We need a ringless meter socket: the outdoor box on a house wall that a plug-in electricity meter pushes into, with a cover that keeps the meter in. An electrician mounts and wires it, then the utility adds the meter and seals it. It's for 200 A, up to 600 V AC, 10 kA faults, underground supply. Plan on 100,000 a year.

The meter is an ANSI C12.10 Form 2S: four upright blades 19 x 2.4 mm, 73 mm apart across, rows 70 mm apart, flange 176 mm across and 9 mm thick, glass up to 160 mm. People push it in with up to 400 N, sometimes all on one side. Two live cables and a neutral arrive and leave, copper or aluminium, 1/0 AWG to 350 kcmil (9.5 to 17.3 mm bare, up to 24 mm insulated). They're stiff and already in their conduits. The code wants 127 mm of bending space. Crews use half-inch hex sockets and pull up to 37 N m. The earth wire is 14 to 2 AWG. Supply conduit is 2 to 3 in from below; house conduit is 1-1/2 to 2-1/2 in below, or 1-1/2 or 2 in through the back or right side. Keep 9.5 mm through air and 12.7 mm over surfaces around live metal.

It has to pass Type 3R rain and stand 3 mm off the wall everywhere, on quarter-inch screws. One person holds it up while fixing it, so 6.5 kg at most, within 400 high, 370 wide and 160 deep. The utility must open it without tools once the seal or 9.5 mm padlock is off, and someone will yank that padlock with 300 N. Live parts must be replaceable with the box left on the wall. We're a sheet-metal press shop; our tumbler takes only small parts, so large ones get their edges brushed by hand.

# The design

**Finding room for six stiff cables**

The meter and cables fix most of this box. The loads I design for are 400 N on the meter, possibly all on one side; 37 N m on any cable screw; 300 N on the padlock, down or outward; and 200 A continuous.

I place the meter first. Centred in a 330 mm box, the left live lugs would reach 88.8 mm from its axis and leave a 75 mm gutter to the wall. The 3 in conduit needs a 91 mm hole. Keeping the meter central in the widest box allowed would give 93 mm, barely the hole's own width, and add about 0.3 kg of sheet. So I move the meter 50 mm right, which opens the left gutter to about 125 mm. The supply comes up there, and the house cables drop below the meter.

Bending space settles the lugs' angle. Upright lugs beside the jaws would put their mouths 50.5 mm above the meter's axis, only 113 mm from the roof. Making the box 28 mm taller would cure that within the height limit, but adds about 0.2 kg of sheet. I turn the lugs 45 degrees instead. Each mouth is then 90.2 mm from the roof or floor, and 90.2 / sin 45 = 127.6 mm along the cable. The neutral stays upright between the poles. Its lug is 70 mm long, which leaves about 128 mm at each end.

Depth settles where the lugs hang. Standing on the jaws' seats, a lug on the largest cable would put its screw head 27 mm in front of the meter's base and push the product past 160 mm deep. So each live cable's channel hangs beside its insulating block, with its floor 15.5 mm in front of the earthed bridge.

**Clamping a cable that can't be threaded in**

A closed barrel lug needs the cable pushed in endways. With stiff cable already in its conduit, I want an open channel. A cap slides under the channel's lips and carries a 5/8-18 screw with a 12.7 mm hexagon. Slackened, the cap moves 21 mm along the channel and lifts out. Its underside is 21.5 mm above the cable's bed. A 24 mm insulated cable with a 17.3 mm core reaches 8.65 + 12 = 20.65 mm, so the cap passes with 0.45 to 0.85 mm to spare, depending on where it sits in its play. Let go, the cap falls back until its finger rib lands on the lips.

At 37 N m and a friction factor of 0.2, the screw pushes with 37 / (0.2 x 0.015875) = 11.7 kN. The lips see 11,700 / (2 x 6.5 x 20.5) = 44 MPa in shear. The walls also bend; I estimate 160 MPa there on the live lugs, still to be tested. That suits 6061-T6 aluminium, tinned for both cable metals. The neutral's lips are only 23 mm long beside its window, and the same sum gives about 230 MPa, close to the alloy's yield of 240. Its walls must grow thicker unless a closer sum shows that the metal below the window helps enough. Copper would add about 1.3 kg over roughly 210 cm3 of lugs. Extrusion gives the lips and grooves directly, then it is sawing and drilling, with some milling on the neutral.

The screw's torque must not end up in the jaw bolt. Each lug's tongue sits in a pocket with a key slot, and two teeth under the block enter the bridge. With 55 mm between the middles of their engaged lengths, that is 37 / 0.055 = 670 N a tooth.

**Gripping the blades**

Each jaw is 1.52 mm copper with its walls curled inward into two leaves. A slit divides them into four contacts. Beside the slit, two walls of 20.4 mm give 62 mm2, or 3.2 A/mm2. The lug's tongue carries at most 1.5 A/mm2 past its holes. Copper alone would relax when warm, so a hardened steel spring presses the leaves together. The leaves carry current opposite to the walls beside them, so a fault pushes them towards the blade. The gap is formed at 2.0 mm for a 2.4 mm blade. A guide on each spring keeps the blade's edge within 0.7 mm.

The blocks are compression-moulded glass-filled polyester, because a thermoplastic can soften round an overheated joint. A steel spacer 0.3 mm longer than the seat is thick keeps plastic out of the bolted stack. Barriers 76 mm high stand between the tongues and the neutral.

Both blocks, the neutral lug and the earth lug sit on one bare 3.04 mm steel bridge, held to the back by two M5 screws. With the cables out, removing those frees the whole interior. With 400 N on one jaw line and the feet bearing on the inner edges of their pads, the section between the tooth notches sees 7.8 N m / 61 mm3 = 128 MPa, ignoring help from the blocks. The same two screws clamp 5 mm wire supports under the meter's flange. If one support takes all 400 N, each leg bends at its foot with about 200 x 6 / 12.3 = 98 MPa.

**A cover that comes off round the glass**

The 172 mm opening catches the 176 mm flange by 2 mm all round. A fixed hinge along the top would jam: at 15 degrees the opening's lower edge has risen 242 x (1 - cos 15) = 8.2 mm, and there is only 6 mm under the glass. So the cover hangs loose, its top edge 6.5 mm up behind the roof's front skirt. It swings out and drops by that lap together. Tilted 15 degrees it leaves 172 cos 15 - 1.52 sin 15 = 165.7 mm for the 160 mm glass.

Below, a stainless latch turns down through a slotted hasp, and a seal or padlock through its tip stops it lifting. The hasp is 2.28 mm thick. At the floor's edge 300 N gives 300 x 10.2 / 26 = 118 MPa; at the panels' 1.52 mm it would be 265 MPa, about yield. The floor carries the same moment, and under a foot only as wide as the hasp's 30 mm it would see that 265 MPa. So behind the lip's window the foot widens to 64 mm: 300 x 10.2 / 24.6 = 124 MPa. Four spot welds hold it. If the rear two, 13 mm behind the floor's edge, did all the work, they would take 300 x 10.2 / 13 = 235 N between them, and the foot, bridging the 32 mm window, would bend with (300 + 235) x 32 / 8 / 16.4 = 130 MPa.

**Keeping rain out of a pressed box**

The back and sides are one folded U with no seam behind. A folded roof would have open corners, so I draw a separate cap. Its corners are closed at the top and slit only low in the skirt, and it falls 1 degree forward. The cover laps the stepped sides, and the floor's open corners drain. Conduit entries are sheared rings held by ties.

At this volume the panels, bridge, jaws and latch justify press tools. Panels are 1.52 mm sheet, 5052 aluminium for the cover and galvanised steel for the rest, powder coated, with edges broken 0.2 mm by hand brushing. Cable screws, jaw nuts, spacers and the rivet are cold headed. Small standard screws, washers and clinch nuts are bought.

Assembly starts with the clinch nuts in the back. The hasp is slid out through the lip's window from inside and welded to the floor, then floor and cap to the body, and the box is coated with its bonding faces masked. Jaws and lugs are bolted to the blocks on a blade gauge. Blocks and earthed lugs go on the bridge, and that unit goes in from the front with the supports. Caps and screws follow, then the cover with its latch already riveted on.

**Where it stands against the brief**

- Size: 349 x 334 x 146 mm over latch, cap and finger tab. Met.
- Mass: 6.2 kg, and about 0.1 kg more for the blank described below. Met. With a steel cover it would be 6.9 kg, 0.4 kg too much. Thinner sheet would fix that, but the floor is already worked hard by the padlock. So the cover is aluminium of the same thickness, which takes 0.7 kg off its 1.1 kg, at a higher price and with its hold on the meter to be tested.
- Wall gap: 6 mm behind the back and 6 - 2.4 = 3.6 mm behind the cap's rear skirt. Met. Domes 4 mm high would leave only about 1.6 mm there. The domes are 18 mm across the top and 30 mm at the foot, so the steel stretches about 17% across them, no more than in a 4 mm dome of two thirds the width; that is still to be tried in the press. The 7.9 mm holes take the quarter-inch screws.
- Meter fit: blades, flange and glass, met. The 400 N push is calculated for the bridge and supports, to be tested. How far the 1.52 mm back flexes between its four domes has yet to be worked out.
- Cables: the screw closes from 21.5 to 3.5 mm above the bed. Met. Bending space is met at 127.6 mm, with little in hand.
- Torque: the half-inch socket fits; 37 N m is to be tested, once the neutral's walls are settled.
- Earth wire: an 8 mm hole takes 2 AWG, and the screw closes to 0.8 mm. Met.
- Conduits: there is a hole for every size. The floor is flat for only 108 mm across at the 3 in entry, and its flanges leave only 75 mm across for the 2 in locknuts on the back and side, so those fits are to be tested. The back and side exits force tighter bends and suit smaller cables.
- Spacings: at least 13 mm through air, so no surface path is shorter. Met on the drawing.
- 10 kA, heating and jaw force: to be tested.
- Rain: to be tested, and only with a meter or blank in the opening.
- Padlock: the 10 mm hole takes the shackle. Under 300 N straight down the hasp, its foot and the floor beneath see at most 130 MPa, about half of yield. Those sums leave out the peaks at the corners of the floor lip's window, so local yield there is still to be tested. An outward yank is missed: the latch's 16 x 1.21 mm nose, held by the hasp 11.5 mm above the hole, would see 300 x 11.5 / 3.9 = 885 MPa and bend. The nose must be made thicker or ribbed before release.
- Opening without tools and replacing the interior on the wall: met. There is no bypass, and the upper jaws stay live with the meter out. So each box ships with an insulating blank, moulded in polycarbonate, for the cover to hold whenever the meter is out. It is flanged like the meter and has plastic blades of the meter's size to centre it in the jaws, since a loose one could drop 2 mm in the cover's 180 mm rim and lose its catch at the top; the interior is changed only with the supply cut upstream.

**Live jaws when the meter is out**

With the meter out, only the blank keeps a hand from the live upper jaws, so no box is released without one. It travels loose in the carton, and the model that follows doesn't have it.

design.py (build123d, millimetres) builds the pieces and their assembly, and ends with product, the parts list, where each made piece names the folder of its shop programs. Its other words: bodies: what moves as one, the first standing still; joins: how the copies of a body hold; joints: a tree, each at 0 in the pose drawn; after: joints that move first; holds_by: the pair that keeps a setting, or hand, or load; stops: copies that meet at the end of a range; order: each copy with the way it comes from, and how far; show: about six seconds of the product at work; stands: false if it is held, hung or bolted down; mounted: what a wall, door or bench holds; set: formed after fitting; comes_out: pulls right out; carries: the load of its use; yearly: how many are made in a year; spec: the ratings, loads, sizes and flows of such a product; turn: leaves its place by turning; tools: tool points with their payload.

FILE: design.py
"""Ringless 200 A meter socket: four jaws, underground feed, Type 3R. The wall is at -x, the cover at +x."""
from math import asin, atan2, cos, degrees, hypot, radians, sin, sqrt, tan

from build123d import *


# Box
WIDTH, HEIGHT, DEPTH = 330, 330, 125.5
T = 1.52  # 16 gauge; the inner bend radius is the same
BEND = 2 * T  # outer bend radius
FRONT = DEPTH - T
PLAY, SLIT, RELIEF = 0.2, 0.5, 2
EDGE_BREAK = 0.2  # the panels' cut edges are brushed by hand before painting
STEP_X, STEP = 108, 3.4  # the sides step in under the cover
BOSS_D, BOSS_H, BOSS_R = 18, 6, 3  # domes that hold the box and the cap's rear skirt off the wall
BOSS_Y, BOSS_ZS = 141, (39, 298.5)
SLUG_D, SLUG_H = 7.9, 1.2  # a 5/16 in knockout, part-sheared outward in each dome, for a 1/4 in screw
WELD_D, WELD_H = 5, 0.25  # weld dimples span the play in the laps
WELD_XS, WELD_EDGE, CAP_WELD = (9, 98), 7, 7.5
BACK_WELDS = (-110, 0, 110)  # hold the bottom wall along the back
PAD_W, PAD_L, PAD_H, PAD_Y, CLINCH_HOLE = 16, 70, 5, 74, 6.4  # seats of the bridge
METER_Y, METER_Z = 50, 165  # leaves the supply cables a gutter on the left
KNOCKOUT_X, KNOCKOUT_Z, SUPPLY_Y = 59, 47, -102  # all knockouts lie below the live metal
SUPPLY_RINGS, LOAD_RINGS, WALL_RINGS = (63, 75, 91), (50, 63, 75), (50, 63)  # NEMA 250 holes for 1-1/2 to 3 in conduit
TIES, CUT = ((2, 2.5), (2, 4), (1, 18)), 0.1  # number and width of the ties on the slug and on each ring round it
ROLL_W, ROLL_H = 0.2, 0.12  # the punch rolls the rings' edges over
BOTTOM_KNOCKOUTS = [(KNOCKOUT_X, SUPPLY_Y, SUPPLY_RINGS), (KNOCKOUT_X, METER_Y, LOAD_RINGS),
                    (20, -30, (12.7,))]  # the last is for the ground wire
SKIRT, CAP_R, CAP_SLIT = 14.5, 3 * T, 0.8  # the cap's corners are drawn closed, and slit only below the radius
CAP_BACK, CAP_FRONT, CAP_Y = -2.2, DEPTH + 3.7, WIDTH / 2 + WELD_H + T
FALL, CAP_SEAT = 1, 3.3  # degrees that the cap falls to the front; from its top down to the walls' edge
ROOF = Pos(DEPTH / 2, 0, HEIGHT) * Rot(0, FALL, 0) * Pos(-DEPTH / 2, 0, 0)
EAVE = (ROOF * Pos(CAP_FRONT - T, 0, -SKIRT)).position  # inner edge of the front skirt
WALL_H = HEIGHT - CAP_SEAT + DEPTH / 2 * tan(radians(FALL))  # at the back
WALL_TOP = Plane(Pos(0, 0, WALL_H) * Rot(0, FALL, 0))
FLANGE, NOTCH_W, NOTCH_Z = 14, 40, 9.5  # weld flanges of the bottom wall
LIP, LIP_X = 22, FRONT - 4  # its front lip lets the hasp through and clears the rivet's tail
BOTTOM_Y, BOTTOM_X = WIDTH / 2 - T - WELD_H, (T + BEND + RELIEF / 2, STEP_X - 2 * RELIEF)
EAR_Y, EAR_L, EAR_Z = WIDTH / 2 - T - STEP, 10, BEND + RELIEF / 2  # the lip's ends are spot welded to the sides
LIP_Y = EAR_Y - BEND
HASP_W, HASP_L, HASP_R = 30, 10, 3
HASP_T, HASP_FOOT = 2.28, 28  # 13 gauge
HASP_WING = (12, 64)  # the foot widens behind the lip's window, clear of the conduits' locknuts
HASP_TOP = T + HASP_T
HASP_SLOT = (22, 3.5)
LATCH_T = 1.21  # 18 gauge
HASP_SLOT_X = DEPTH + LATCH_T + 4 * PLAY - HASP_SLOT[1] / 2
LABEL_W, LABEL_H, LABEL_T, LABEL_Z = 44.5, 28, 0.1, 290

# Meter face: ANSI C12.7 socket for an ANSI C12.10 Form 2S meter
JAW_X, JAW_Y = 73 / 2, 34  # for upright blades of 19 x 2.4 in rows 70 apart, which the guides centre within 0.7
JAW_GAP = 2  # as formed; the spring closes an empty jaw to 1.5
OPENING, RIM_D, RIM_H, METER_FLANGE = 172, 180, 4, 9  # the rim traps the meter's 176 mm flange

# Cover and latch
LAP, HANG = 6.5, 15  # as it swings out by HANG degrees, the cover drops its lap behind the skirt round a globe of up to 163 mm
COVER_Y, COVER_TOP, COVER_LOW = WIDTH / 2 - 2 * PLAY, EAVE.Z + LAP, -3
COVER_FLANGE, COVER_FOOT, FOOT_Y = 13, 11.5, COVER_Y - BEND - SLIT
HASP_WINDOW = HASP_W + 2  # in lip and cover
HEAD_W = 28  # its shoulders land on the hasp
TAB_Z, TAB_YS, TAB_TIP, TAB_R = 26.5, (-10, 9.5), (-4.5, 13.5), 1.2  # pointed finger tab
PIVOT_Y, PIVOT_Z, ARM_W = -46, 14, 13
NOSE_R, NOSE_W, NOSE_ANGLE, SHACKLE_HOLE = 48, 16, 30, 10  # takes a seal or a 9.5 mm shackle
RIVET_D, RIVET_HOLE, SHOULDER_D, PIVOT_HOLE = 4.5, 4.8, 6.2, 6.4
RIVET_HEAD, RIVET_TAIL = (10, 1.2), (7, 1.6)  # across and high
WAVE_T, WAVE_GAP = 0.5, 0.7  # the wave washer gives the latch its friction; it is drawn flat
LIFT = NOSE_R * sin(radians(NOSE_ANGLE)) + NOSE_W / 2 - PIVOT_Z  # the latch's tip hangs below the box

# Bridge and blocks
M5, M5_HOLE, M6, M6_HOLE = 5, 5.5, 6, 6.6
BRIDGE_T, BRIDGE_W, BRIDGE_H = 3.04, 70, 8.5  # 11 gauge
BRIDGE_DECK, BRIDGE_END, COLLAR_H = 57, 97, 2
BLOCK_SIDE, BLOCK_H, BLOCK_R, BLOCK_WALL = 17.5, 67, 3, 4.5  # from the jaws' line to the side next to the neutral
TOWER_W, SEAT_H = 43, 63  # the lugs' seats, high above the earthed bridge
TOWER_NEAR, TOWER_BACK = 19.5, 11.5  # from the jaw bolt; clear of the meter support, and round the tongue's end
BARRIER_X, BARRIER_H = 11.5, 76  # walls between the tongues and the neutral
WAIST_YS, WAIST_H, FLOOR_T = (8, 18), 30, 9  # between the towers, at the inner and the outer side
BLOCK_FILLET = BLOCK_WALL / 2
FIXING_XS = (-5, 8)  # two screws hold a block down
TOOTH_Y, TOOTH_L, TOOTH_H = 20, 20, 3  # two teeth in the bridge take 37 N m from a binding screw
DRAFT = 1  # degrees
WASHER_T, LOCK_T, CLAMP_T = 1.5, 1.2, 1
SPACER_D, SPACER_L, SPACER_BORE, SPACER_FLANGE = 10, 10, 6.4, (15, 2)  # the shank takes the bolt's force, the flange keeps the lug on its seat
SPACER_PROUD = 0.3  # the shank is longer than the seat is thick, so that the bolt never clamps plastic
WIRE_D, WIRE_R, WIRE_END, WIRE_Y = 5, 6, 65, 5.25  # meter supports, with a foot each side of the bridge screw
REST_X, REST_Y = 85, 9  # their tops, under the meter's flange and clear of cables and caps
STUD_D, STUD_H, STUD_XS = 5, 1.8, (70, 80)  # half-sheared studs on the bridge keep the feet together

# Jaws
JAW_T, JAW_W, JAW_L, JAW_H = 1.52, 19, 22, 32  # 3.2 A/mm2 beside the slit
LEAF_END, JAW_SLIT, SLIT_FROM = 15, 1.6, 14
SPRING_T, SPRING_R, SPRING_L, SPRING_X, SPRING_H = 0.91, 1.4, 20, 7.6, 21
PRELOAD = 2  # degrees that each leg of the spring is bent further than it sits
GUIDE_W, GUIDE_ROOT, GUIDE_KNEE, GUIDE_FLARE = 10, 13, 27, 3
GUIDE_Y = (JAW_L + SPRING_T) / 2 + PLAY
PEG_D, PEG_H, PEG_Y, PEG_HOLE = 3, 0.9, 7.5, 3.1  # two pegs key the jaw upright on its lug
NUT_D, NUT_H = 11, 4  # round, so that it stays clear of the spring's legs
NECK_W, NECK_H, NECK_R = 7.6, 2.2, 0.8  # the nut's square neck keys it in spring and jaw

# Lay-in lugs to UL 486, 1/0 AWG to 350 kcmil; heights count from the cable's bed
LUG_W, LUG_L, CABLE_D, LIP_GAP = 37, 33, 18.5, 19
LUG_TOP, LUG_FLOOR, LUG_CORNER, DIE_R = 44, 8.5, 10, 0.5
LUG_ANGLE, LUG_X = 45, 39  # leaves a 350 kcmil cable the 5 in of bending space of NEC Table 312.6(A)
TONGUE_T, TONGUE_END = 5, 8  # 1.2 A/mm2
KEY_X, KEY_W, KEY_H = 9.5, 4, 5  # rib under the tongue
SLIDE_W, SLIDE_L, SLIDE_T = 24, 23, 16  # the sliding cap
SLIDE_Z, SLIDE_PLAY = 21.5, 0.4  # it passes over the insulation of a 24 mm cable
GRIP_T, GRIP_H = 2.5, 4  # it enters from above and hangs on the lug's lips by its finger rib
NEUTRAL_L, NEUTRAL_WINDOW = 70, SLIDE_L + 1  # the lower cap goes in through the window
BOND_Y, BOND_D, BOND_DEEP = 7.5, 12.7, 5  # the neutral's screws lie sunk between its cables
BINDER_D, BINDER_PITCH = 25.4 * 5 / 8, 25.4 / 18  # 5/8-18 UNF
BINDER_L, BINDER_CHAMFER, BINDER_AF, BINDER_HEAD = 34, 1, 12.7, 8  # for a 1/2 in socket
GROUND_W, GROUND_L, GROUND_H, GROUND_TONGUE = 13, 14, 19, 4
GROUND_AT, GROUND_Y, GROUND_X, GROUND_HOLE, GROUND_HOLE_Z = 89, 20, 15, 8, 7  # 14 to 2 AWG
SET_L, SET_TIP = 16, 4.8  # its set screw

DECK = T + PAD_H + BRIDGE_H
BED = TONGUE_T - LUG_TOP  # the cable's bed, from the tongue's underside
BINDER_Z = CABLE_D / 2 - sqrt((CABLE_D / 2) ** 2 - (BINDER_D / 2) ** 2) - BINDER_CHAMFER  # run home, as shipped
SET_Z = GROUND_HOLE_Z - sqrt((GROUND_HOLE / 2) ** 2 - (SET_TIP / 2) ** 2) + SET_L
NEUTRAL_YS = (BOND_Y, -BOND_Y)
WINDOW_Z = SLIDE_Z + SLIDE_T - DIE_R
FOOT_Z = BRIDGE_T - BRIDGE_H
SIDES = (-1, 1)
UP, DOWN = (Align.CENTER, Align.CENTER, Align.MIN), (Align.CENTER, Align.CENTER, Align.MAX)
BOSSES = [(s * BOSS_Y, z) for s in SIDES for z in BOSS_ZS]
PADS = [(METER_Y + s * PAD_Y, METER_Z) for s in SIDES]
WELDS = [(x, s) for x in WELD_XS for s in SIDES]
BRIDGE_TAPS = ([(s * (JAW_X + x), 0) for s in SIDES for x in FIXING_XS]
               + [(s * GROUND_AT, s * GROUND_Y) for s in SIDES] + [(0, y) for y in NEUTRAL_YS])
BRIDGE_HOLES = [(s * PAD_Y, 0) for s in SIDES]
STUDS = [(s * x, e * (WIRE_Y + (WIRE_D + STUD_D) / 2)) for x in STUD_XS for s in SIDES for e in SIDES]
TOOTH_X = BLOCK_WALL / 2 - BLOCK_SIDE
TEETH = [(TOOTH_X, s * (TOOTH_Y + TOOTH_L / 2)) for s in SIDES]
PEG_HOLES = [(s * PEG_Y * sin(radians(LUG_ANGLE)), e * PEG_Y * cos(radians(LUG_ANGLE))) for s in SIDES for e in SIDES]  # a pair for each hand


def both(half):
    """A symmetric run of points from its right half."""
    return [(-u, v) for u, v in reversed(half)] + half


# Middle lines of the folded sections
SIDE_Y = (WIDTH - T) / 2
BODY_LINE = both([(SIDE_Y, T / 2), (SIDE_Y, STEP_X), (SIDE_Y - STEP, STEP_X + STEP), (SIDE_Y - STEP, FRONT)])
BOTTOM_ACROSS = both([(BOTTOM_Y - T / 2, T / 2), (BOTTOM_Y - T / 2, FLANGE)])
BOTTOM_ALONG = [(1.5 * T + WELD_H, FLANGE), (1.5 * T + WELD_H, T / 2), (LIP_X - T / 2, T / 2), (LIP_X - T / 2, LIP)]
LIP_LINE = both([(EAR_Y - T / 2, LIP_X - T / 2), (EAR_Y - T / 2, LIP_X - EAR_L)])
COVER_ACROSS = both([(COVER_Y - T / 2, -T / 2), (COVER_Y - T / 2, -COVER_FLANGE)])
COVER_FOOT_LINE = [(COVER_LOW + T / 2, -COVER_FOOT), (COVER_LOW + T / 2, -T / 2), (PIVOT_Z, -T / 2)]
TAB_LINE = [(0, LATCH_T / 2), *[(TAB_Z - PIVOT_Z - LATCH_T / 2, z) for z in (LATCH_T / 2, 3 * LATCH_T)]]
BRIDGE_LINE = both([(BRIDGE_DECK, -BRIDGE_T / 2), (BRIDGE_DECK + BRIDGE_H - BRIDGE_T, BRIDGE_T / 2 - BRIDGE_H),
                    (BRIDGE_END, BRIDGE_T / 2 - BRIDGE_H)])
CURL_Z = JAW_H - (JAW_W - JAW_GAP) / 4
JAW_LINE = both([((JAW_W - JAW_T) / 2, z) for z in (JAW_T / 2, CURL_Z)])
SPRING_LINE = both([(SPRING_X, SPRING_T / 2), (JAW_GAP / 2 + JAW_T + SPRING_T / 2, SPRING_H)])
GUIDE_LINE = [(0, SPRING_T / 2), (GUIDE_ROOT, SPRING_T / 2), (GUIDE_Y, GUIDE_KNEE), (GUIDE_Y + GUIDE_FLARE, JAW_H)]
REST_Z = FRONT + RIM_H - METER_FLANGE - DECK - WIRE_D / 2
SUPPORT_LEG = [(WIRE_END, WIRE_Y, FOOT_Z + WIRE_D / 2), (REST_X, WIRE_Y, FOOT_Z + WIRE_D / 2), (REST_X, REST_Y, REST_Z)]
SUPPORT_LINE = SUPPORT_LEG + [(x, -y, z) for x, y, z in reversed(SUPPORT_LEG)]


def folded(plane, line, start, end, t=T, r=T, brushed=False):
    """Sheet bent along a middle line in the plane, from start to end along the plane's normal."""
    with BuildPart() as sheet:
        with BuildSketch(plane.offset(start)):
            with BuildLine():
                FilletPolyline(*line, radius=r + t / 2)
            trace(line_width=t)
        extrude(amount=end - start, dir=plane.z_dir)
        if brushed:
            cuts = [sheet.faces().sort_by(Axis(plane.origin, plane.z_dir))[i] for i in (0, -1)]
            cuts += [sheet.faces().sort_by(lambda f: (f.center() - plane.from_local_coords((*line[i], (start + end) / 2))).length)[0] for i in (0, -1)]
            chamfer(ShapeList(cuts).edges().filter_by(lambda e: abs(e.length - t) > 0.01), EDGE_BREAK)
    return sheet.part


def emboss(at, way, d, h, r=0, length=0):
    """Presses a flat-topped boss, or with a length a rib, with 45 degree walls out of the sheet's face."""
    with BuildPart() as form:
        with BuildSketch():
            SlotOverall(max(length, d) + 2 * h, d + 2 * h)
        punch = extrude(amount=h, taper=45)
        if r:
            fillet(form.edges().sort_by(Axis.Z)[-1], r)
    face = Plane(at, z_dir=way)
    add(face * form.part)
    add(face.offset(-T) * punch, mode=Mode.SUBTRACT)


def knockout(at, way, rings):
    """Concentric rings, sheared right through but for their ties, and pressed back flush."""
    flank = [(CUT / 2 + ROLL_W, 0), (CUT / 2, -ROLL_H), (CUT / 2, ROLL_H - T), (CUT / 2 + ROLL_W, -T)]
    with BuildPart(mode=Mode.PRIVATE) as cuts:
        for d, (count, tie) in zip(rings, TIES):
            with BuildSketch(Plane.XZ):
                Polygon(*[(d / 2 - u, v) for u, v in both(flank)], align=None)
            revolve(axis=Axis.Z)
            with PolarLocations(d / 2, count):
                Box(BEND, tie, 2 * BEND, mode=Mode.SUBTRACT)
    add(Plane(at, z_dir=way) * cuts.part, mode=Mode.SUBTRACT)


def body_form(brushed=False):
    """Back and sides, with all that is pressed into them."""
    with BuildPart() as form:
        add(folded(Plane.YX, BODY_LINE, -WALL_H, 0, brushed=brushed))
        split(bisect_by=WALL_TOP, keep=Keep.BOTTOM)
        for y, z in BOSSES:
            emboss((0, y, z), (-1, 0, 0), BOSS_D, BOSS_H, BOSS_R)
        with Locations(*[Plane((-BOSS_H, y, z), z_dir=(-1, 0, 0)) for y, z in BOSSES]):
            Cylinder(SLUG_D / 2, SLUG_H, align=UP)
            with Locations((0, 0, -T)):
                Cylinder((SLUG_D - CUT) / 2, SLUG_H, align=UP, mode=Mode.SUBTRACT)
        fillet(form.edges().group_by(Axis.X)[0], SLUG_H / 2)
        for y, z in PADS:
            emboss((T, y, z), (1, 0, 0), PAD_W, PAD_H, length=PAD_L)
        for x, s in WELDS:
            emboss((x, s * (WIDTH / 2 - T), WELD_EDGE), (0, -s, 0), WELD_D, WELD_H)
        for y in BACK_WELDS:
            emboss((T, y, WELD_EDGE), (1, 0, 0), WELD_D, WELD_H)
    return form.part


def make_body():
    with BuildPart() as body:
        add(body_form(brushed=True))
        with BuildSketch(Plane.YZ):
            with Locations(*PADS):
                Circle(CLINCH_HOLE / 2)
        extrude(amount=T + PAD_H, mode=Mode.SUBTRACT)
        knockout((T, METER_Y, KNOCKOUT_Z), (1, 0, 0), WALL_RINGS)
        knockout((KNOCKOUT_X, WIDTH / 2 - T, KNOCKOUT_Z), (0, -1, 0), WALL_RINGS)
    return body.part


def cap_form(depth=SKIRT):
    """The drawn pan, with its weld dimples."""
    with BuildPart() as pan:
        with Locations((CAP_BACK, 0)):
            Box(CAP_FRONT - CAP_BACK, 2 * CAP_Y, depth, align=(Align.MIN, Align.CENTER, Align.MAX))
        fillet(pan.edges() - pan.edges().group_by(Axis.Z)[0], CAP_R)
        offset(amount=-T, openings=pan.faces().sort_by(Axis.Z)[0])
        for x, s in WELDS:
            emboss((x, s * (CAP_Y - T), -CAP_WELD), (0, -s, 0), WELD_D, WELD_H)
    return pan.part


def make_top_cap():
    with BuildPart() as cap:
        add(cap_form())
        chamfer(cap.edges().group_by(Axis.Z)[0], EDGE_BREAK)
        with BuildSketch(Plane.XZ):
            with Locations((CAP_BACK + T + CAP_SLIT / 2, -SKIRT), (CAP_FRONT - T - CAP_SLIT / 2, -SKIRT)):
                SlotOverall(2 * (SKIRT - CAP_R - CAP_SLIT), CAP_SLIT, rotation=90)
        extrude(amount=WIDTH, both=True, mode=Mode.SUBTRACT)
    return cap.part


def make_bottom_wall():
    with BuildPart() as bottom:
        add(folded(Plane.YZ, BOTTOM_ACROSS, *BOTTOM_X, brushed=True))
        add(folded(Plane.XZ, BOTTOM_ALONG, -LIP_Y, LIP_Y, brushed=True))  # the open corners drain the box
        add(folded(Plane.YX, LIP_LINE, -LIP, -EAR_Z, brushed=True))
        with Locations((LIP_X, 0)):
            Box(2 * BEND + RELIEF, HASP_WINDOW, HASP_TOP + SLIT, align=UP, mode=Mode.SUBTRACT)
        with Locations((T, METER_Y, NOTCH_Z), (KNOCKOUT_X, BOTTOM_Y, NOTCH_Z)):  # room for the conduits' locknuts
            Box(NOTCH_W, NOTCH_W, FLANGE, align=UP, mode=Mode.SUBTRACT)
        for x, y, rings in BOTTOM_KNOCKOUTS:
            knockout((x, y, T), (0, 0, 1), rings)
    return bottom.part


def hasp_plate():
    with BuildSketch() as plate:
        with Locations((DEPTH + HASP_L, 0)):
            RectangleRounded(HASP_L + HASP_FOOT, HASP_W, HASP_R, align=(Align.MAX, Align.CENTER))
        with Locations((LIP_X - BEND - SLIT, 0)):
            RectangleRounded(*HASP_WING, HASP_R, align=(Align.MAX, Align.CENTER))
        with Locations((HASP_SLOT_X, 0)):
            SlotOverall(*HASP_SLOT, rotation=90, mode=Mode.SUBTRACT)
    return plate.sketch


def make_hasp():
    with BuildPart() as hasp:
        extrude(hasp_plate(), amount=HASP_T)
    return hasp.part


def make_cover():
    with BuildPart() as cover:
        add(folded(Plane.XZ, COVER_ACROSS, -COVER_TOP, -COVER_LOW - BEND, brushed=True))
        add(folded(Plane.YZ, COVER_FOOT_LINE, -FOOT_Y, FOOT_Y, brushed=True))
        with BuildSketch(Plane.XY.offset(-BEND)):  # ears close the lower corners
            with Locations(*[(s * (COVER_Y - T / 2), COVER_LOW + BEND) for s in SIDES]):
                Rectangle(T, 2 * (T - SLIT))
        extrude(amount=BEND - COVER_FLANGE)
        emboss((METER_Y, METER_Z, 0), (0, 0, 1), RIM_D, RIM_H)
        with Locations((METER_Y, METER_Z)):
            Hole(OPENING / 2)
        chamfer(cover.edges(Select.LAST).filter_by(GeomType.CIRCLE), EDGE_BREAK)
        with Locations((PIVOT_Y, PIVOT_Z)):
            Hole(RIVET_HOLE / 2)
        with Locations((0, HASP_TOP)):  # the slot's upper edge rests on the hasp
            Box(HASP_WINDOW, HASP_TOP - COVER_LOW, 2 * BEND + RELIEF, align=(Align.CENTER, Align.MAX, Align.CENTER), mode=Mode.SUBTRACT)
    return cover.part


def latch_plate():
    """The latch's flat face about its pivot: arm, head with stop shoulders, and curved nose."""
    with BuildSketch() as plate:
        SlotCenterPoint((-PIVOT_Y / 2, 0), (0, 0), ARM_W)
        with Locations((-PIVOT_Y, HASP_TOP - PIVOT_Z)):
            Rectangle(HEAD_W, TAB_Z - HASP_TOP - 2 * LATCH_T, align=(Align.CENTER, Align.MIN))
        fillet(plate.vertices().filter_by(lambda v: v.X > ARM_W), T)
        with BuildLine(mode=Mode.PRIVATE):
            swing = CenterArc((0, 0), NOSE_R, -NOSE_ANGLE, NOSE_ANGLE / 2)
        SlotArc(swing, NOSE_W)
        with Locations(swing @ 0):
            Circle(SHACKLE_HOLE / 2, mode=Mode.SUBTRACT)
        Circle(PIVOT_HOLE / 2, mode=Mode.SUBTRACT)
    return plate.sketch


def finger_tab():
    with BuildSketch() as tab:
        Polygon(*[(y, TAB_LINE[-1][1]) for y in TAB_YS], TAB_TIP, align=None)
        fillet(tab.vertices().sort_by(Axis.Y)[-1], TAB_R)
    return tab.sketch


def make_latch():
    with BuildPart() as latch:
        extrude(latch_plate(), amount=LATCH_T)
        add(folded(Plane.YZ, TAB_LINE, *[y - PIVOT_Y for y in TAB_YS], LATCH_T, LATCH_T))
        extrude(Pos(-PIVOT_Y, TAB_Z - PIVOT_Z) * (Plane.XZ * finger_tab()), amount=LATCH_T)
    return latch.part


def make_latch_rivet(tail=RIVET_TAIL):
    steps = [RIVET_HEAD, (SHOULDER_D, LATCH_T + WAVE_GAP), (RIVET_D, T), tail]
    with BuildPart() as rivet:
        z = RIVET_HEAD[1] + LATCH_T + WAVE_GAP
        for d, h in steps:
            with Locations((0, 0, z - h / 2)):
                Cylinder(d / 2, h)
            z -= h
        fillet(rivet.edges().sort_by(Axis.Z)[-1], RIVET_HEAD[1] / 2)
    return rivet.part


def make_label():
    with BuildPart() as label:
        Box(LABEL_W, LABEL_H, LABEL_T, align=UP)
    return label.part


def bridge_notches():
    """For the blocks' teeth."""
    with BuildSketch() as notches:
        with PolarLocations(JAW_X, 2):
            with Locations(*TEETH):
                RectangleRounded(BLOCK_WALL + PLAY, TOOTH_L + 2 * PLAY, BLOCK_R / 2)
    return notches.sketch


def make_bridge():
    with BuildPart() as bridge:
        add(folded(Plane.XZ, BRIDGE_LINE, -BRIDGE_W / 2, BRIDGE_W / 2, BRIDGE_T, BRIDGE_T))
        with Locations(*BRIDGE_HOLES):
            Hole(M5_HOLE / 2)
        extrude(bridge_notches(), amount=-BRIDGE_T, mode=Mode.SUBTRACT)
        with Locations(*[(x, y, FOOT_Z) for x, y in STUDS]):
            Cylinder(STUD_D / 2, STUD_H, align=UP)
            with Locations((0, 0, -BRIDGE_T)):
                Cylinder((STUD_D - CUT) / 2, STUD_H, align=UP, mode=Mode.SUBTRACT)
        with Locations(*[(x, y, -BRIDGE_T if abs(x) < BRIDGE_DECK else -BRIDGE_H) for x, y in BRIDGE_TAPS]):
            Cylinder((M5 + BRIDGE_T) / 2, COLLAR_H, align=DOWN)  # extruded and tapped
            Hole(M5 / 2)
    return bridge.part


def block_plan():
    """About the line of the jaws. The lugs' channels hang beside its two slanted faces."""
    seat, face = Location((0, JAW_Y), LUG_ANGLE), LUG_X - LUG_W / 2
    near, far, back = [(seat * Pos(x, y)).position for x, y in ((face, -TOWER_NEAR), (face, TOWER_W / 2), (-TOWER_BACK, TOWER_W / 2))]
    half = [(p.X, p.Y) for p in (near, far, back)] + [(-BLOCK_SIDE, back.Y + (back.X + BLOCK_SIDE) / tan(radians(LUG_ANGLE)))]
    with BuildSketch() as plan:
        Polygon(*half, *[(x, -y) for x, y in reversed(half)], align=None)
        fillet(plan.vertices(), BLOCK_R)
    return plan.sketch


def block_waist(grow=0):
    """The gap between the two towers."""
    inner, outer = [(x, y + grow) for x, y in zip((-BLOCK_SIDE, block_plan().bounding_box().max.X), WAIST_YS)]
    with BuildSketch() as waist:
        Polygon(outer, inner, *[(x, -y) for x, y in (inner, outer)], align=None)
    return waist.sketch


def block_wells(waist, mode):
    with BuildSketch() as wells:
        add(block_plan())
        split(bisect_by=Plane.YZ.offset(-BLOCK_SIDE))
        offset(amount=-BLOCK_WALL)
        add(waist, mode=mode)
        fillet(wells.vertices(), BLOCK_WALL)
    return wells.sketch


def block_hollows():
    """What is cored from behind: the bolt wells and the holes."""
    with BuildPart() as hollows:
        extrude(block_wells(block_waist(BLOCK_WALL), Mode.SUBTRACT), amount=SEAT_H - SPACER_L + SPACER_PROUD, taper=DRAFT)
        fillet(hollows.edges().group_by(Axis.Z)[-1], BLOCK_FILLET)
        for places, d, h in (([(x, 0, FLOOR_T) for x in FIXING_XS], M5_HOLE, FLOOR_T),
                             ([(0, s * JAW_Y, SEAT_H) for s in SIDES], SPACER_D + PLAY, SPACER_L)):
            with Locations(*places):
                Cone(d / 2 + h * tan(radians(DRAFT)), d / 2, h, align=DOWN)
    return hollows.part


def block_recess(outline, floor, r=BLOCK_FILLET):
    """What is cored from the front, with draft and a radius round its floor."""
    with BuildPart() as recess:
        extrude(Pos(0, 0, floor) * outline, amount=BARRIER_H, taper=-DRAFT)
        fillet(recess.edges().group_by(Axis.Z)[0], r)
    return recess.part


def make_block():
    with BuildPart() as block:
        extrude(block_plan(), amount=BARRIER_H, taper=DRAFT)
        add(block_hollows(), mode=Mode.SUBTRACT)
        with BuildSketch(mode=Mode.PRIVATE) as top:  # leaves the barriers standing
            with Locations((-BARRIER_X, 0)):
                Rectangle(2 * JAW_X, 4 * JAW_Y, align=(Align.MIN, Align.CENTER))
        for cut, floor in ((top.sketch, BLOCK_H), (block_waist(SLIT), WAIST_H), (block_wells(block_waist(-SLIT), Mode.INTERSECT), FLOOR_T)):
            add(block_recess(cut, floor), mode=Mode.SUBTRACT)
        for x, width, floor in ((-TONGUE_END - PLAY, LUG_X, SEAT_H), (KEY_X - (KEY_W + PLAY) / 2, KEY_W + PLAY, SEAT_H - KEY_H - PLAY)):
            with BuildSketch(mode=Mode.PRIVATE) as pocket:  # pocket and key slot take the torque on the lug
                with Locations((x, 0)):
                    Rectangle(width, LUG_L + 2 * PLAY, align=(Align.MIN, Align.CENTER))
            recess = block_recess(pocket.sketch, floor, PLAY)
            with Locations(*[Location((0, s * JAW_Y), s * LUG_ANGLE) for s in SIDES]):
                add(recess, mode=Mode.SUBTRACT)
        with BuildSketch():
            with Locations(*TEETH):
                RectangleRounded(BLOCK_WALL, TOOTH_L, BLOCK_R / 2)
        extrude(amount=-TOOTH_H, taper=DRAFT)
    return block.part


def make_spacer():
    with BuildPart() as spacer:
        Cylinder(SPACER_FLANGE[0] / 2, SPACER_FLANGE[1], align=UP)
        Cylinder(SPACER_D / 2, SPACER_L, align=DOWN)
        Hole(SPACER_BORE / 2)
    return spacer.part


def neck_hole():
    with BuildSketch() as hole:
        RectangleRounded(NECK_W + PLAY, NECK_W + PLAY, NECK_R)
    return hole.sketch


def make_jaw():
    wall, leaf = JAW_LINE[-1][0], (JAW_GAP + JAW_T) / 2
    with BuildPart() as jaw:
        with BuildSketch(Plane.XZ):
            with BuildLine():
                FilletPolyline(*JAW_LINE, radius=1.5 * JAW_T)
                for s in SIDES:
                    TangentArc((s * wall, CURL_Z), (s * leaf, CURL_Z), tangent=(0, 1))
                    Line((s * leaf, CURL_Z), (s * leaf, LEAF_END))
            trace(line_width=JAW_T)
        extrude(amount=JAW_L / 2, both=True)
        with BuildSketch(Plane.YZ):  # split leaves give four contacts
            with Locations((0, JAW_H)):
                SlotOverall(2 * (JAW_H - SLIT_FROM), JAW_SLIT, rotation=90)
        extrude(amount=JAW_W, both=True, mode=Mode.SUBTRACT)
        extrude(neck_hole(), amount=JAW_T, mode=Mode.SUBTRACT)
        with GridLocations(0, 2 * PEG_Y, 1, 2):  # half-sheared pegs
            Cylinder(PEG_D / 2, PEG_H, align=DOWN)
            with Locations((0, 0, JAW_T)):
                Cylinder((PEG_D - CUT) / 2, PEG_H, align=DOWN, mode=Mode.SUBTRACT)
    return jaw.part


def make_jaw_spring():
    with BuildPart() as spring:
        add(folded(Plane.XZ, SPRING_LINE, -SPRING_L / 2, SPRING_L / 2, SPRING_T, SPRING_R))  # presses the leaves together
        add(folded(Plane.YZ, GUIDE_LINE, -GUIDE_W / 2, GUIDE_W / 2, SPRING_T, SPRING_R))  # steers the blade's edge
        extrude(neck_hole(), amount=SPRING_T, mode=Mode.SUBTRACT)
    return spring.part


def make_jaw_nut():
    with BuildPart() as nut:
        Cylinder(NUT_D / 2, NUT_H, align=UP)
        with BuildSketch():
            RectangleRounded(NECK_W, NECK_W, NECK_R)
        extrude(amount=-NECK_H)
        Hole(M6 / 2)
    return nut.part


def slide_section():
    """The lug cap from the side, with the finger rib that stops it on the lug's lips."""
    with BuildSketch() as section:
        with Locations((SLIDE_L / 2, SLIDE_Z)):
            Rectangle(SLIDE_L, SLIDE_T, align=(Align.MAX, Align.MIN))
            Rectangle(GRIP_T, SLIDE_T + GRIP_H, align=(Align.MAX, Align.MIN))
        fillet(section.vertices().sort_by_distance((SLIDE_L / 2 - GRIP_T, SLIDE_Z + SLIDE_T))[1:], 2 * DIE_R)
    return section.sketch


def channel_section():
    with BuildSketch() as section:
        with Locations((0, -LUG_FLOOR)):
            Rectangle(LUG_W, LUG_FLOOR + LUG_TOP, align=(Align.CENTER, Align.MIN))
        chamfer(section.vertices().group_by(Axis.Y)[0], LUG_CORNER)
        with Locations((0, LUG_TOP)):
            SlotOverall(2 * LUG_TOP, CABLE_D, rotation=90, mode=Mode.SUBTRACT)
            Rectangle(LIP_GAP, 2 * (LUG_TOP - SLIDE_Z), mode=Mode.SUBTRACT)
        with Locations((0, SLIDE_Z + SLIDE_T)):  # grooves for the cap
            RectangleRounded(SLIDE_W + 2 * SLIDE_PLAY, SLIDE_T + SLIDE_PLAY, SLIDE_PLAY, align=(Align.CENTER, Align.MAX), mode=Mode.SUBTRACT)
        fillet(section.vertices().group_by(Axis.Y)[-1], 2 * DIE_R)
    return section.sketch


def lug_section():
    with BuildSketch() as section:
        with Locations((LUG_X, BED)):
            add(channel_section())
        with Locations((-TONGUE_END, 0)):
            Rectangle(TONGUE_END + LUG_X - LUG_W / 2 + 2 * DIE_R, TONGUE_T, align=Align.MIN)
        with Locations((KEY_X, 0)):
            Rectangle(KEY_W, KEY_H, align=(Align.CENTER, Align.MAX))
        fillet(section.vertices().filter_by(lambda v: v.X < 0 or abs(v.Y + KEY_H) < PLAY), DIE_R)
        fillet(section.vertices().sort_by_distance((LUG_X - LUG_W / 2, 0))[0], 2 * DIE_R)
    return section.sketch


def make_cable_lug():
    with BuildPart() as lug:
        extrude(Plane.XZ * lug_section(), amount=LUG_L / 2, both=True)
        Hole(M6_HOLE / 2)
        with Locations(*PEG_HOLES):
            Hole(PEG_HOLE / 2)
    return lug.part


def make_neutral_lug():
    with BuildPart() as lug:
        extrude(Plane.XZ * channel_section(), amount=NEUTRAL_L / 2, both=True)
        with Locations((0, 0, WINDOW_Z)):
            Box(2 * LUG_W, NEUTRAL_WINDOW, LUG_TOP, align=UP, mode=Mode.SUBTRACT)
        with Locations(*[(0, y) for y in NEUTRAL_YS]):
            CounterBoreHole(M5_HOLE / 2, BOND_D / 2, BOND_DEEP)
    return lug.part


def make_lug_cap():
    with BuildPart() as cap:
        extrude(Plane.YZ * slide_section(), amount=SLIDE_W / 2, both=True)
        Hole(BINDER_D / 2)
    return cap.part


def make_binding_screw():
    with BuildPart() as screw:
        Cylinder(BINDER_D / 2, BINDER_L, align=UP)
        chamfer(screw.edges().filter_by(GeomType.CIRCLE).sort_by(Axis.Z)[0], BINDER_CHAMFER)
        with BuildSketch(Plane.XY.offset(BINDER_L)):
            RegularPolygon(BINDER_AF / 2, 6, major_radius=False)
        extrude(amount=BINDER_HEAD)
    return screw.part


def ground_section():
    with BuildSketch() as section:
        with Locations((GROUND_X, GROUND_H)):  # its heel laps the bridge's end and takes the screw's torque
            Rectangle(GROUND_W, GROUND_H + BRIDGE_T, align=(Align.CENTER, Align.MAX))
        with Locations((GROUND_X, 0)):
            Rectangle(GROUND_X + GROUND_W / 2, GROUND_TONGUE, align=(Align.MAX, Align.MIN))
        fillet(section.vertices(), DIE_R)
        with Locations((GROUND_X, GROUND_HOLE_Z)):
            Circle(GROUND_HOLE / 2, mode=Mode.SUBTRACT)
    return section.sketch


def make_ground_lug():
    with BuildPart() as lug:
        extrude(Plane.XZ * ground_section(), amount=GROUND_L / 2, both=True)
        Hole(M5_HOLE / 2)
        with Locations((GROUND_X, 0, GROUND_H)):
            Hole(M6 / 2, GROUND_H - GROUND_HOLE_Z)
    return lug.part


def make_meter_support():
    with BuildPart() as support:
        with BuildLine():
            FilletPolyline(*SUPPORT_LINE, radius=WIRE_R)
        with BuildSketch(Plane(SUPPORT_LINE[0], z_dir=(1, 0, 0))):
            Circle(WIRE_D / 2)
        sweep()
    return support.part


# Standard parts
def make_ring(bore, d, h):
    with BuildPart() as ring:
        Cylinder(d / 2, h, align=UP)
        Hole(bore / 2)
    return ring.part


def make_clinch_nut(d=8.7, h=2, shank=0.9):
    with BuildPart() as nut:
        Cylinder(d / 2, h, align=UP)
        Cylinder(CLINCH_HOLE / 2, shank, align=DOWN)
        Hole(M5 / 2)
    return nut.part


def make_pan_screw(length, head_d=9.5, head_h=3.7):
    with BuildPart() as screw:
        Cylinder(head_d / 2, head_h, align=UP)
        fillet(screw.edges().sort_by(Axis.Z)[-1], head_h / 2)
        Cylinder(M5 / 2, length, align=DOWN)
    return screw.part


def make_jaw_bolt(length=25, head_af=10, head_h=4):
    with BuildPart() as bolt:
        with BuildSketch():
            RegularPolygon(head_af / 2, 6, major_radius=False)
        extrude(amount=head_h)
        Cylinder(M6 / 2, length, align=DOWN)
    return bolt.part


def make_ground_screw(key=3):
    with BuildPart() as screw:
        Cylinder(M6 / 2, SET_L, align=DOWN)
        chamfer(screw.edges().sort_by(Axis.Z)[0], (M6 - SET_TIP) / 2)
        with BuildSketch():
            RegularPolygon(key / 2, 6, major_radius=False)
        extrude(amount=-key, mode=Mode.SUBTRACT)
    return screw.part

# Places. Each pole runs from the upper lug and jaw through the meter to the lower jaw and lug;
# through air, live metal stays 13 mm or more from the neutral and from earthed metal.
BOX = Pos(0, 0, LIFT)
FACE = BOX * Pos(DEPTH, 0, 0) * Plane.YZ.location
PIVOT = FACE * Pos(PIVOT_Y, PIVOT_Z)
SOCKET = BOX * Pos(DECK, METER_Y, METER_Z) * Plane.YZ.location
POLES = [SOCKET, SOCKET * Rot(0, 0, 180)]
SEATS = [(pole * Pos(JAW_X, s * JAW_Y, SEAT_H), s) for pole in POLES for s in SIDES]
LUGS = [seat * Rot(0, 0, s * LUG_ANGLE) for seat, s in SEATS]
JAWS = [seat * Pos(0, 0, TONGUE_T) * Rot(0, 0, 90 - 90 * s) for seat, s in SEATS]
BOLTS = [seat * Pos(0, 0, -SPACER_L) * Rot(180, 0, 0) for seat, s in SEATS]
LIP_ENDS = ([lug * Pos(LUG_X, 0, BED) * Rot(0, 0, turn) * Pos(0, LUG_L / 2) for lug, turn in zip(LUGS, (0, 0, 180, 180))]
            + [SOCKET * Pos(0, y, LUG_FLOOR) for y in (NEUTRAL_L / 2, -NEUTRAL_WINDOW / 2)])
BEDS = [end * Pos(0, GRIP_T - SLIDE_L / 2) for end in LIP_ENDS]  # each cap slides off upward, along its +y
GROUND = POLES[1] * Pos(GROUND_AT, GROUND_Y, FOOT_Z)
CLAMPS = [pole * Pos(PAD_Y, 0, FOOT_Z + WIRE_D) for pole in POLES]
FEET = [clamp * Pos(0, 0, CLAMP_T) for clamp in CLAMPS]
BONDS = [SOCKET * Pos(0, y, LUG_FLOOR - BOND_DEEP) for y in NEUTRAL_YS] + [GROUND * Pos(0, 0, GROUND_TONGUE)]
BLOCK_FIXINGS = [pole * Pos(JAW_X + x, 0, FLOOR_T) for pole in POLES for x in FIXING_XS]

if __name__ == "__main__":
    block, support, lug, jaw, spring = make_block(), make_meter_support(), make_cable_lug(), make_jaw(), make_jaw_spring()
    cap, binder, bolt, nut = make_lug_cap(), make_binding_screw(), make_jaw_bolt(), make_jaw_nut()
    spacer, washer, lock_washer = make_spacer(), make_ring(6.4, 14, WASHER_T), make_ring(5.3, 11, LOCK_T)
    bonding_screw, fixing_screw, clinch_nut = make_pan_screw(12), make_pan_screw(16), make_clinch_nut()
    clamp_washer = make_ring(5.3, 15, CLAMP_T)
    assembly = Compound(children=[
        BOX * make_body(),  # Body-1
        BOX * make_bottom_wall(),  # Bottom wall-1
        BOX * Pos(0, 0, T) * make_hasp(),  # Hasp-1
        BOX * ROOF * make_top_cap(),  # Top cap-1
        BOX * Pos(DEPTH / 2, -WIDTH / 2, LABEL_Z) * Rot(90, 0, 0) * make_label(),  # Label-1
        *[BOX * Pos(PAD_H, y, z) * Rot(0, -90, 0) * clinch_nut for y, z in PADS],  # Clinch nut
        FACE * make_cover(),  # Cover-1
        PIVOT * make_latch(),  # Latch-1
        PIVOT * Pos(0, 0, LATCH_T) * make_ring(6.4, 12, WAVE_T),  # Wave washer-1
        PIVOT * make_latch_rivet(),  # Latch rivet-1
        SOCKET * make_bridge(),  # Bridge-1
        SOCKET * Pos(0, 0, LUG_FLOOR) * make_neutral_lug(),  # Neutral lug-1
        GROUND * make_ground_lug(),  # Ground lug-1
        GROUND * Pos(GROUND_X, 0, SET_Z) * make_ground_screw(),  # Ground screw-1
        *[place * lock_washer for place in FEET + BONDS + BLOCK_FIXINGS],  # Lock washer
        *[place * Pos(0, 0, LOCK_T) * fixing_screw for place in FEET],  # Bridge screw
        *[place * Pos(0, 0, LOCK_T) * bonding_screw for place in BONDS],  # Bonding screw
        *[pole * support for pole in POLES],  # Meter support
        *[place * clamp_washer for place in CLAMPS],  # Clamp washer
        *[pole * Pos(JAW_X, 0) * block for pole in POLES],  # Insulating block
        *[place * Pos(0, 0, LOCK_T) * fixing_screw for place in BLOCK_FIXINGS],  # Block screw
        *[place * lug for place in LUGS],  # Cable lug
        *[place * jaw for place in JAWS],  # Jaw
        *[place * Pos(0, 0, JAW_T) * spring for place in JAWS],  # Jaw spring
        *[place * Pos(0, 0, JAW_T + SPRING_T) * nut for place in JAWS],  # Jaw nut
        *[place * spacer for place in BOLTS],  # Spacer
        *[place * Pos(0, 0, SPACER_FLANGE[1]) * washer for place in BOLTS],  # Conical washer
        *[place * Pos(0, 0, SPACER_FLANGE[1] + WASHER_T) * bolt for place in BOLTS],  # Jaw bolt
        *[place * cap for place in BEDS],  # Lug cap
        *[place * Pos(0, 0, BINDER_Z) * binder for place in BEDS],  # Binding screw
    ])

GREY = "#929386 paint"
OUT, IN = [1, 0, 0], [-1, 0, 0]
SWING = degrees(atan2(EAVE.X - FRONT, LAP) - asin(T / hypot(EAVE.X - FRONT, LAP)))
HINGE = [FRONT, 0, LIFT + COVER_TOP]
COVER_OFF = [sin(radians(HANG)), 0, -cos(radians(HANG))]
LATCH_FREE, LATCH_ROUND = 60, 319  # clear of the hasp; right round against its underside
CAP_TRAVEL = (SLIDE_L + NEUTRAL_WINDOW) / 2 - GRIP_T  # until it is clear of the lips
BINDER_TURNS = (SLIDE_Z + SLIDE_T - BINDER_Z) / BINDER_PITCH


def along_y(place, length=1):
    return list(length * Plane(place).y_dir)


def put(copies, way, travel):
    return {"put": copies, "from": way, "travel": travel}


def named(piece, numbers):
    return [f"{piece}-{n}" for n in numbers]


def fasten(washers, screw, numbers, way, travel):
    return [put(named("Lock washer", washers), way, travel), put(named(screw, numbers), way, travel)]


def pole_steps(pole):
    ends = (2 * pole - 1, 2 * pole)
    jaws = [{"group": f"jaw {n}", "steps": [
        {"put": [f"Jaw-{n}"]}, put([f"Jaw spring-{n}"], along_y(JAWS[n - 1]), 30),
        {"put": [f"Jaw nut-{n}"], "path": [[NECK_H + PLAY, 0, 0], along_y(JAWS[n - 1], -25)]}]} for n in ends]
    return jaws + [{"group": f"pole {pole}", "steps": [  # bolted up with the jaws standing on a blade gauge
        {"put": [f"Insulating block-{pole}"]}, put(named("Cable lug", ends), OUT, 70), *[put([f"@jaw {n}"], OUT, 20) for n in ends],
        *[put(named(piece, ends), IN, 90) for piece in ("Spacer", "Conical washer", "Jaw bolt")]]}]


CAP_LUGS = named("Cable lug", range(1, 5)) + named("Neutral lug", (1, 1))
product = {
    "name": "Ringless 200 A meter socket",
    "yearly": 100000,
    "pieces": {
        "Body": {"folder": "body", "material": "galvanised steel DX51D", "finish": GREY},
        "Bottom wall": {"folder": "bottom_wall", "material": "galvanised steel DX51D", "finish": GREY},
        "Hasp": {"folder": "hasp", "material": "galvanised steel DX51D", "finish": GREY},
        "Top cap": {"folder": "top_cap", "material": "galvanised steel DX51D", "finish": GREY},
        "Cover": {"folder": "cover", "material": "aluminium 5052-H32", "finish": GREY},
        "Label": {"folder": "label", "material": "PET", "finish": "#f0c419 plastic"},
        "Latch": {"folder": "latch", "material": "stainless steel 304", "finish": "stainless steel"},
        "Latch rivet": {"folder": "latch_rivet", "material": "stainless steel 304", "finish": "stainless steel", "set": True},
        "Bridge": {"folder": "bridge", "material": "galvanised steel DX51D", "finish": "zinc steel"},
        "Insulating block": {"folder": "block", "material": "BMC", "finish": "#c8352c plastic"},  # glass-filled polyester
        "Jaw": {"folder": "jaw", "material": "copper ETP", "finish": "tin"},  # half hard
        "Jaw spring": {"folder": "jaw_spring", "material": "steel C45", "finish": "zinc steel"},
        "Jaw nut": {"folder": "jaw_nut", "material": "cold-heading steel C10C", "finish": "zinc steel",
                    "threads": [{"male": False, "d": M6, "pitch": 1, "from": [0, 0, -NECK_H], "to": [0, 0, NUT_H]}]},
        "Cable lug": {"folder": "cable_lug", "material": "aluminium 6061-T6", "finish": "tin"},
        "Neutral lug": {"folder": "neutral_lug", "material": "aluminium 6061-T6", "finish": "tin"},
        "Ground lug": {"folder": "ground_lug", "material": "aluminium 6061-T6", "finish": "tin"},
        "Lug cap": {"folder": "lug_cap", "material": "aluminium 6061-T6", "finish": "tin",
                    "threads": [{"male": False, "d": BINDER_D, "pitch": BINDER_PITCH, "from": [0, 0, SLIDE_Z], "to": [0, 0, SLIDE_Z + SLIDE_T]}]},
        "Binding screw": {"folder": "binding_screw", "material": "cold-heading steel C10C", "finish": "zinc steel",
                          "threads": [{"male": True, "d": BINDER_D, "pitch": BINDER_PITCH, "from": [0, 0, 0], "to": [0, 0, BINDER_L]}]},
        "Meter support": {"folder": "meter_support", "material": "structural steel S355", "finish": "zinc steel"},
        "Spacer": {"folder": "spacer", "material": "cold-heading steel C10C", "finish": "zinc steel"},
        "Wave washer": {"bought": "DIN137 M6", "material": "stainless steel", "finish": "stainless steel"},
        "Clinch nut": {"bought": "CLINCH M5"},
        "Bridge screw": {"bought": "ISO7045 M5x16"},
        "Bonding screw": {"bought": "ISO7045 M5x12"},
        "Block screw": {"bought": "ISO7045 M5x16"},
        "Ground screw": {"bought": f"ISO4026 M6x{SET_L}", "finish": "zinc steel"},
        "Jaw bolt": {"bought": "ISO4017 M6x25"},
        # The conical washers are drawn flat, as they lie when tight
        "Conical washer": {"bought": "conical spring washer DIN 6796 M6, drawn flat", "material": "spring steel", "finish": "zinc steel", "grams": 1.4},
        "Lock washer": {"bought": "conical spring washer DIN 6796 M5, drawn flat", "material": "spring steel", "finish": "zinc steel", "grams": 0.7},
        "Clamp washer": {"bought": "large washer ISO 7093 M5", "material": "steel", "finish": "zinc steel", "grams": 1.2},
    },
    "bodies": {"box": ["Body-1"], "cover": ["Cover-1", "Latch rivet-1", "Wave washer-1"], "latch": ["Latch-1"],
               "ground screw": ["Ground screw-1"],
               **{f"cap {n}": [f"Lug cap-{n}"] for n in range(1, 7)}, **{f"screw {n}": [f"Binding screw-{n}"] for n in range(1, 7)}},
    "joins": [["Bottom wall-1", "Body-1", "weld"], ["Top cap-1", "Body-1", "weld"],  # resistance welds at the dimples and ears
              ["Hasp-1", "Bottom wall-1", "weld"],  # four spot welds
              ["Latch rivet-1", "Cover-1", "stake"], ["Label-1", "Body-1", "glue"]],
    "joints": [
        # The cover rests on the hasp and is in the fitter's hands once off it; over a meter it drops only its lap and comes away forward
        {"name": "cover", "type": "turn-slide", "on": "box", "moves": "cover", "at": HINGE, "axis": COVER_OFF,
         "about": [0, -1, 0], "range": {"turn": [0, SWING], "slide": [0, HEIGHT]}, "after": {"latch": LATCH_FREE, "cover.turn": HANG}, "comes_out": True, "holds_by": ["Cover-1", "Hasp-1"]},
        {"name": "latch", "type": "hinge", "on": "cover", "moves": "latch", "at": list(PIVOT.position), "axis": OUT,
         "range": [0, LATCH_ROUND], "holds_by": ["Wave washer-1", "Latch-1"]},
        {"name": "ground screw", "type": "screw", "on": "box", "moves": "ground screw", "at": list((GROUND * Pos(GROUND_X, 0, SET_Z)).position),
         "axis": OUT, "pitch": 1, "range": [0, 360 * (GROUND_H + SET_L - SET_Z)], "comes_out": True},
        # A slack cap is pushed up clear of the lips by hand and lifted out; let go, it falls back onto its rib
        *[{"name": f"cap {n}", "type": "slide", "on": "box", "moves": f"cap {n}", "at": list((bed * Pos(0, 0, SLIDE_Z)).position), "axis": along_y(bed),
           "range": [0, CAP_TRAVEL], "after": {f"screw {n}": 720}, "comes_out": True, "holds_by": "hand"} for n, bed in enumerate(BEDS, 1)],
        *[{"name": f"screw {n}", "type": "screw", "on": f"cap {n}", "moves": f"screw {n}", "at": list((bed * Pos(0, 0, SLIDE_Z)).position), "axis": OUT,
           "pitch": BINDER_PITCH, "range": [0, 360 * BINDER_TURNS], "comes_out": True} for n, bed in enumerate(BEDS, 1)],
    ],
    "stops": [*[{"joint": "latch", "at": at, "between": ["Latch-1", "Hasp-1"]} for at in (0, LATCH_ROUND)],
              *[{"joint": f"cap {n}", "at": 0, "between": [f"Lug cap-{n}", lug]} for n, lug in enumerate(CAP_LUGS, 1)],
              {"joint": "cover.turn", "at": 0, "between": ["Cover-1", "Body-1"]},
              {"joint": "cover.turn", "at": SWING, "between": ["Cover-1", "Top cap-1"]}],
    "order": [
        {"group": "bottom", "steps": [{"put": ["Bottom wall-1"]}, {"put": ["Hasp-1"], "path": [[-40, 0, 0], [0, 0, 40]]}]},
        {"put": ["Body-1"]}, put(named("Clinch nut", (1, 2)), IN, 20), put(["@bottom"], [0, 0, -1], 30), put(["Top cap-1"], [0, 0, 1], 30),
        *pole_steps(1), *pole_steps(2),
        {"group": "interior", "steps": [
            {"put": ["Bridge-1"]}, put(["Neutral lug-1", "Ground lug-1"], OUT, 30), *fasten((3, 4, 5), "Bonding screw", (1, 2, 3), OUT, 70),
            put(["Ground screw-1"], OUT, 30), put(["@pole 1"], OUT, 120), put(["@pole 2"], OUT, 120),
            *fasten(range(6, 10), "Block screw", range(1, 5), OUT, 120)]},
        put(["@interior"], OUT, 140), put(named("Meter support", (1, 2)), OUT, 140),
        put(named("Clamp washer", (1, 2)), OUT, 140), *fasten((1, 2), "Bridge screw", (1, 2), OUT, 140),
        *[{"put": [f"Lug cap-{n}"], "path": [along_y(bed, CAP_TRAVEL), [100, 0, 0]]} for n, bed in enumerate(BEDS, 1)],
        put(named("Binding screw", range(1, 7)), OUT, 100),
        {**put(["Cover-1"], COVER_OFF, 30), "turn": {"at": HINGE, "axis": [0, -1, 0], "angle": HANG}},
        {**put(["Latch-1"], OUT, 20), "turn": {"at": list(PIVOT.position), "axis": OUT, "angle": LATCH_FREE}},
        put(["Wave washer-1"], OUT, 20), put(["Latch rivet-1"], OUT, 20),  # the latch is riveted on before the cover is hung
        put(["Label-1"], [0, -1, 0], 20),
    ],
    "show": [
        {"move": {"latch": LATCH_FREE}, "seconds": 0.6}, {"move": {"cover.turn": HANG}, "seconds": 0.4},
        {"move": {"cover.slide": 260}, "seconds": 0.9}, {"move": {f"screw {n}": 13 * 360 for n in range(1, 7)}, "seconds": 1},
        {"move": {f"cap {n}": CAP_TRAVEL for n in range(1, 7)}, "seconds": 0.6},
        {"move": {f"cap {n}": 0 for n in range(1, 7)}, "seconds": 0.5}, {"move": {f"screw {n}": 0 for n in range(1, 7)}, "seconds": 0.8},
        {"move": {"cover.slide": 0}, "seconds": 0.8}, {"move": {"cover.turn": 0}, "seconds": 0.3}, {"move": {"latch": 0}, "seconds": 0.5}],
    "stands": False,
    "mounted": ["Body-1"],
    "carries": [{"on": named("Jaw", range(1, 5)), "newtons": 400, "way": IN}],  # a meter pushed home
    "spec": {"volts": 600, "amps": 200, "hz": 60, "ka": 10, "watts_lost": 15, "ip": 14, "use": "outdoor", "grams": 6200,
             "swap": {"pull": OUT, "grip": "Cover-1", "release": "latch", "live": True, "tools": False},  # the upper jaws stay live
             "loads": [*[{"on": support, "newtons": 400, "way": IN} for support in named("Meter support", (1, 2))],  # a meter rocked home
                       {"on": "Hasp-1", "newtons": 300, "way": [0, 0, -1], "at": [FRONT, 0, LIFT + HASP_TOP]}],  # a pull on the padlock
             "mates": [*[[jaw, "socket meter blade 19 x 2.4"] for jaw in named("Jaw", range(1, 5))], ["Cover-1", "socket meter flange"],
                       ["Bottom wall-1", "conduit 3 in"], ["Body-1", "conduit 2 in"], ["Cable lug-1", "cable 350 kcmil"],
                       ["Neutral lug-1", "cable 350 kcmil"], ["Ground lug-1", "wire 2 AWG"], ["Latch-1", "padlock shackle 9.5"]]},
}
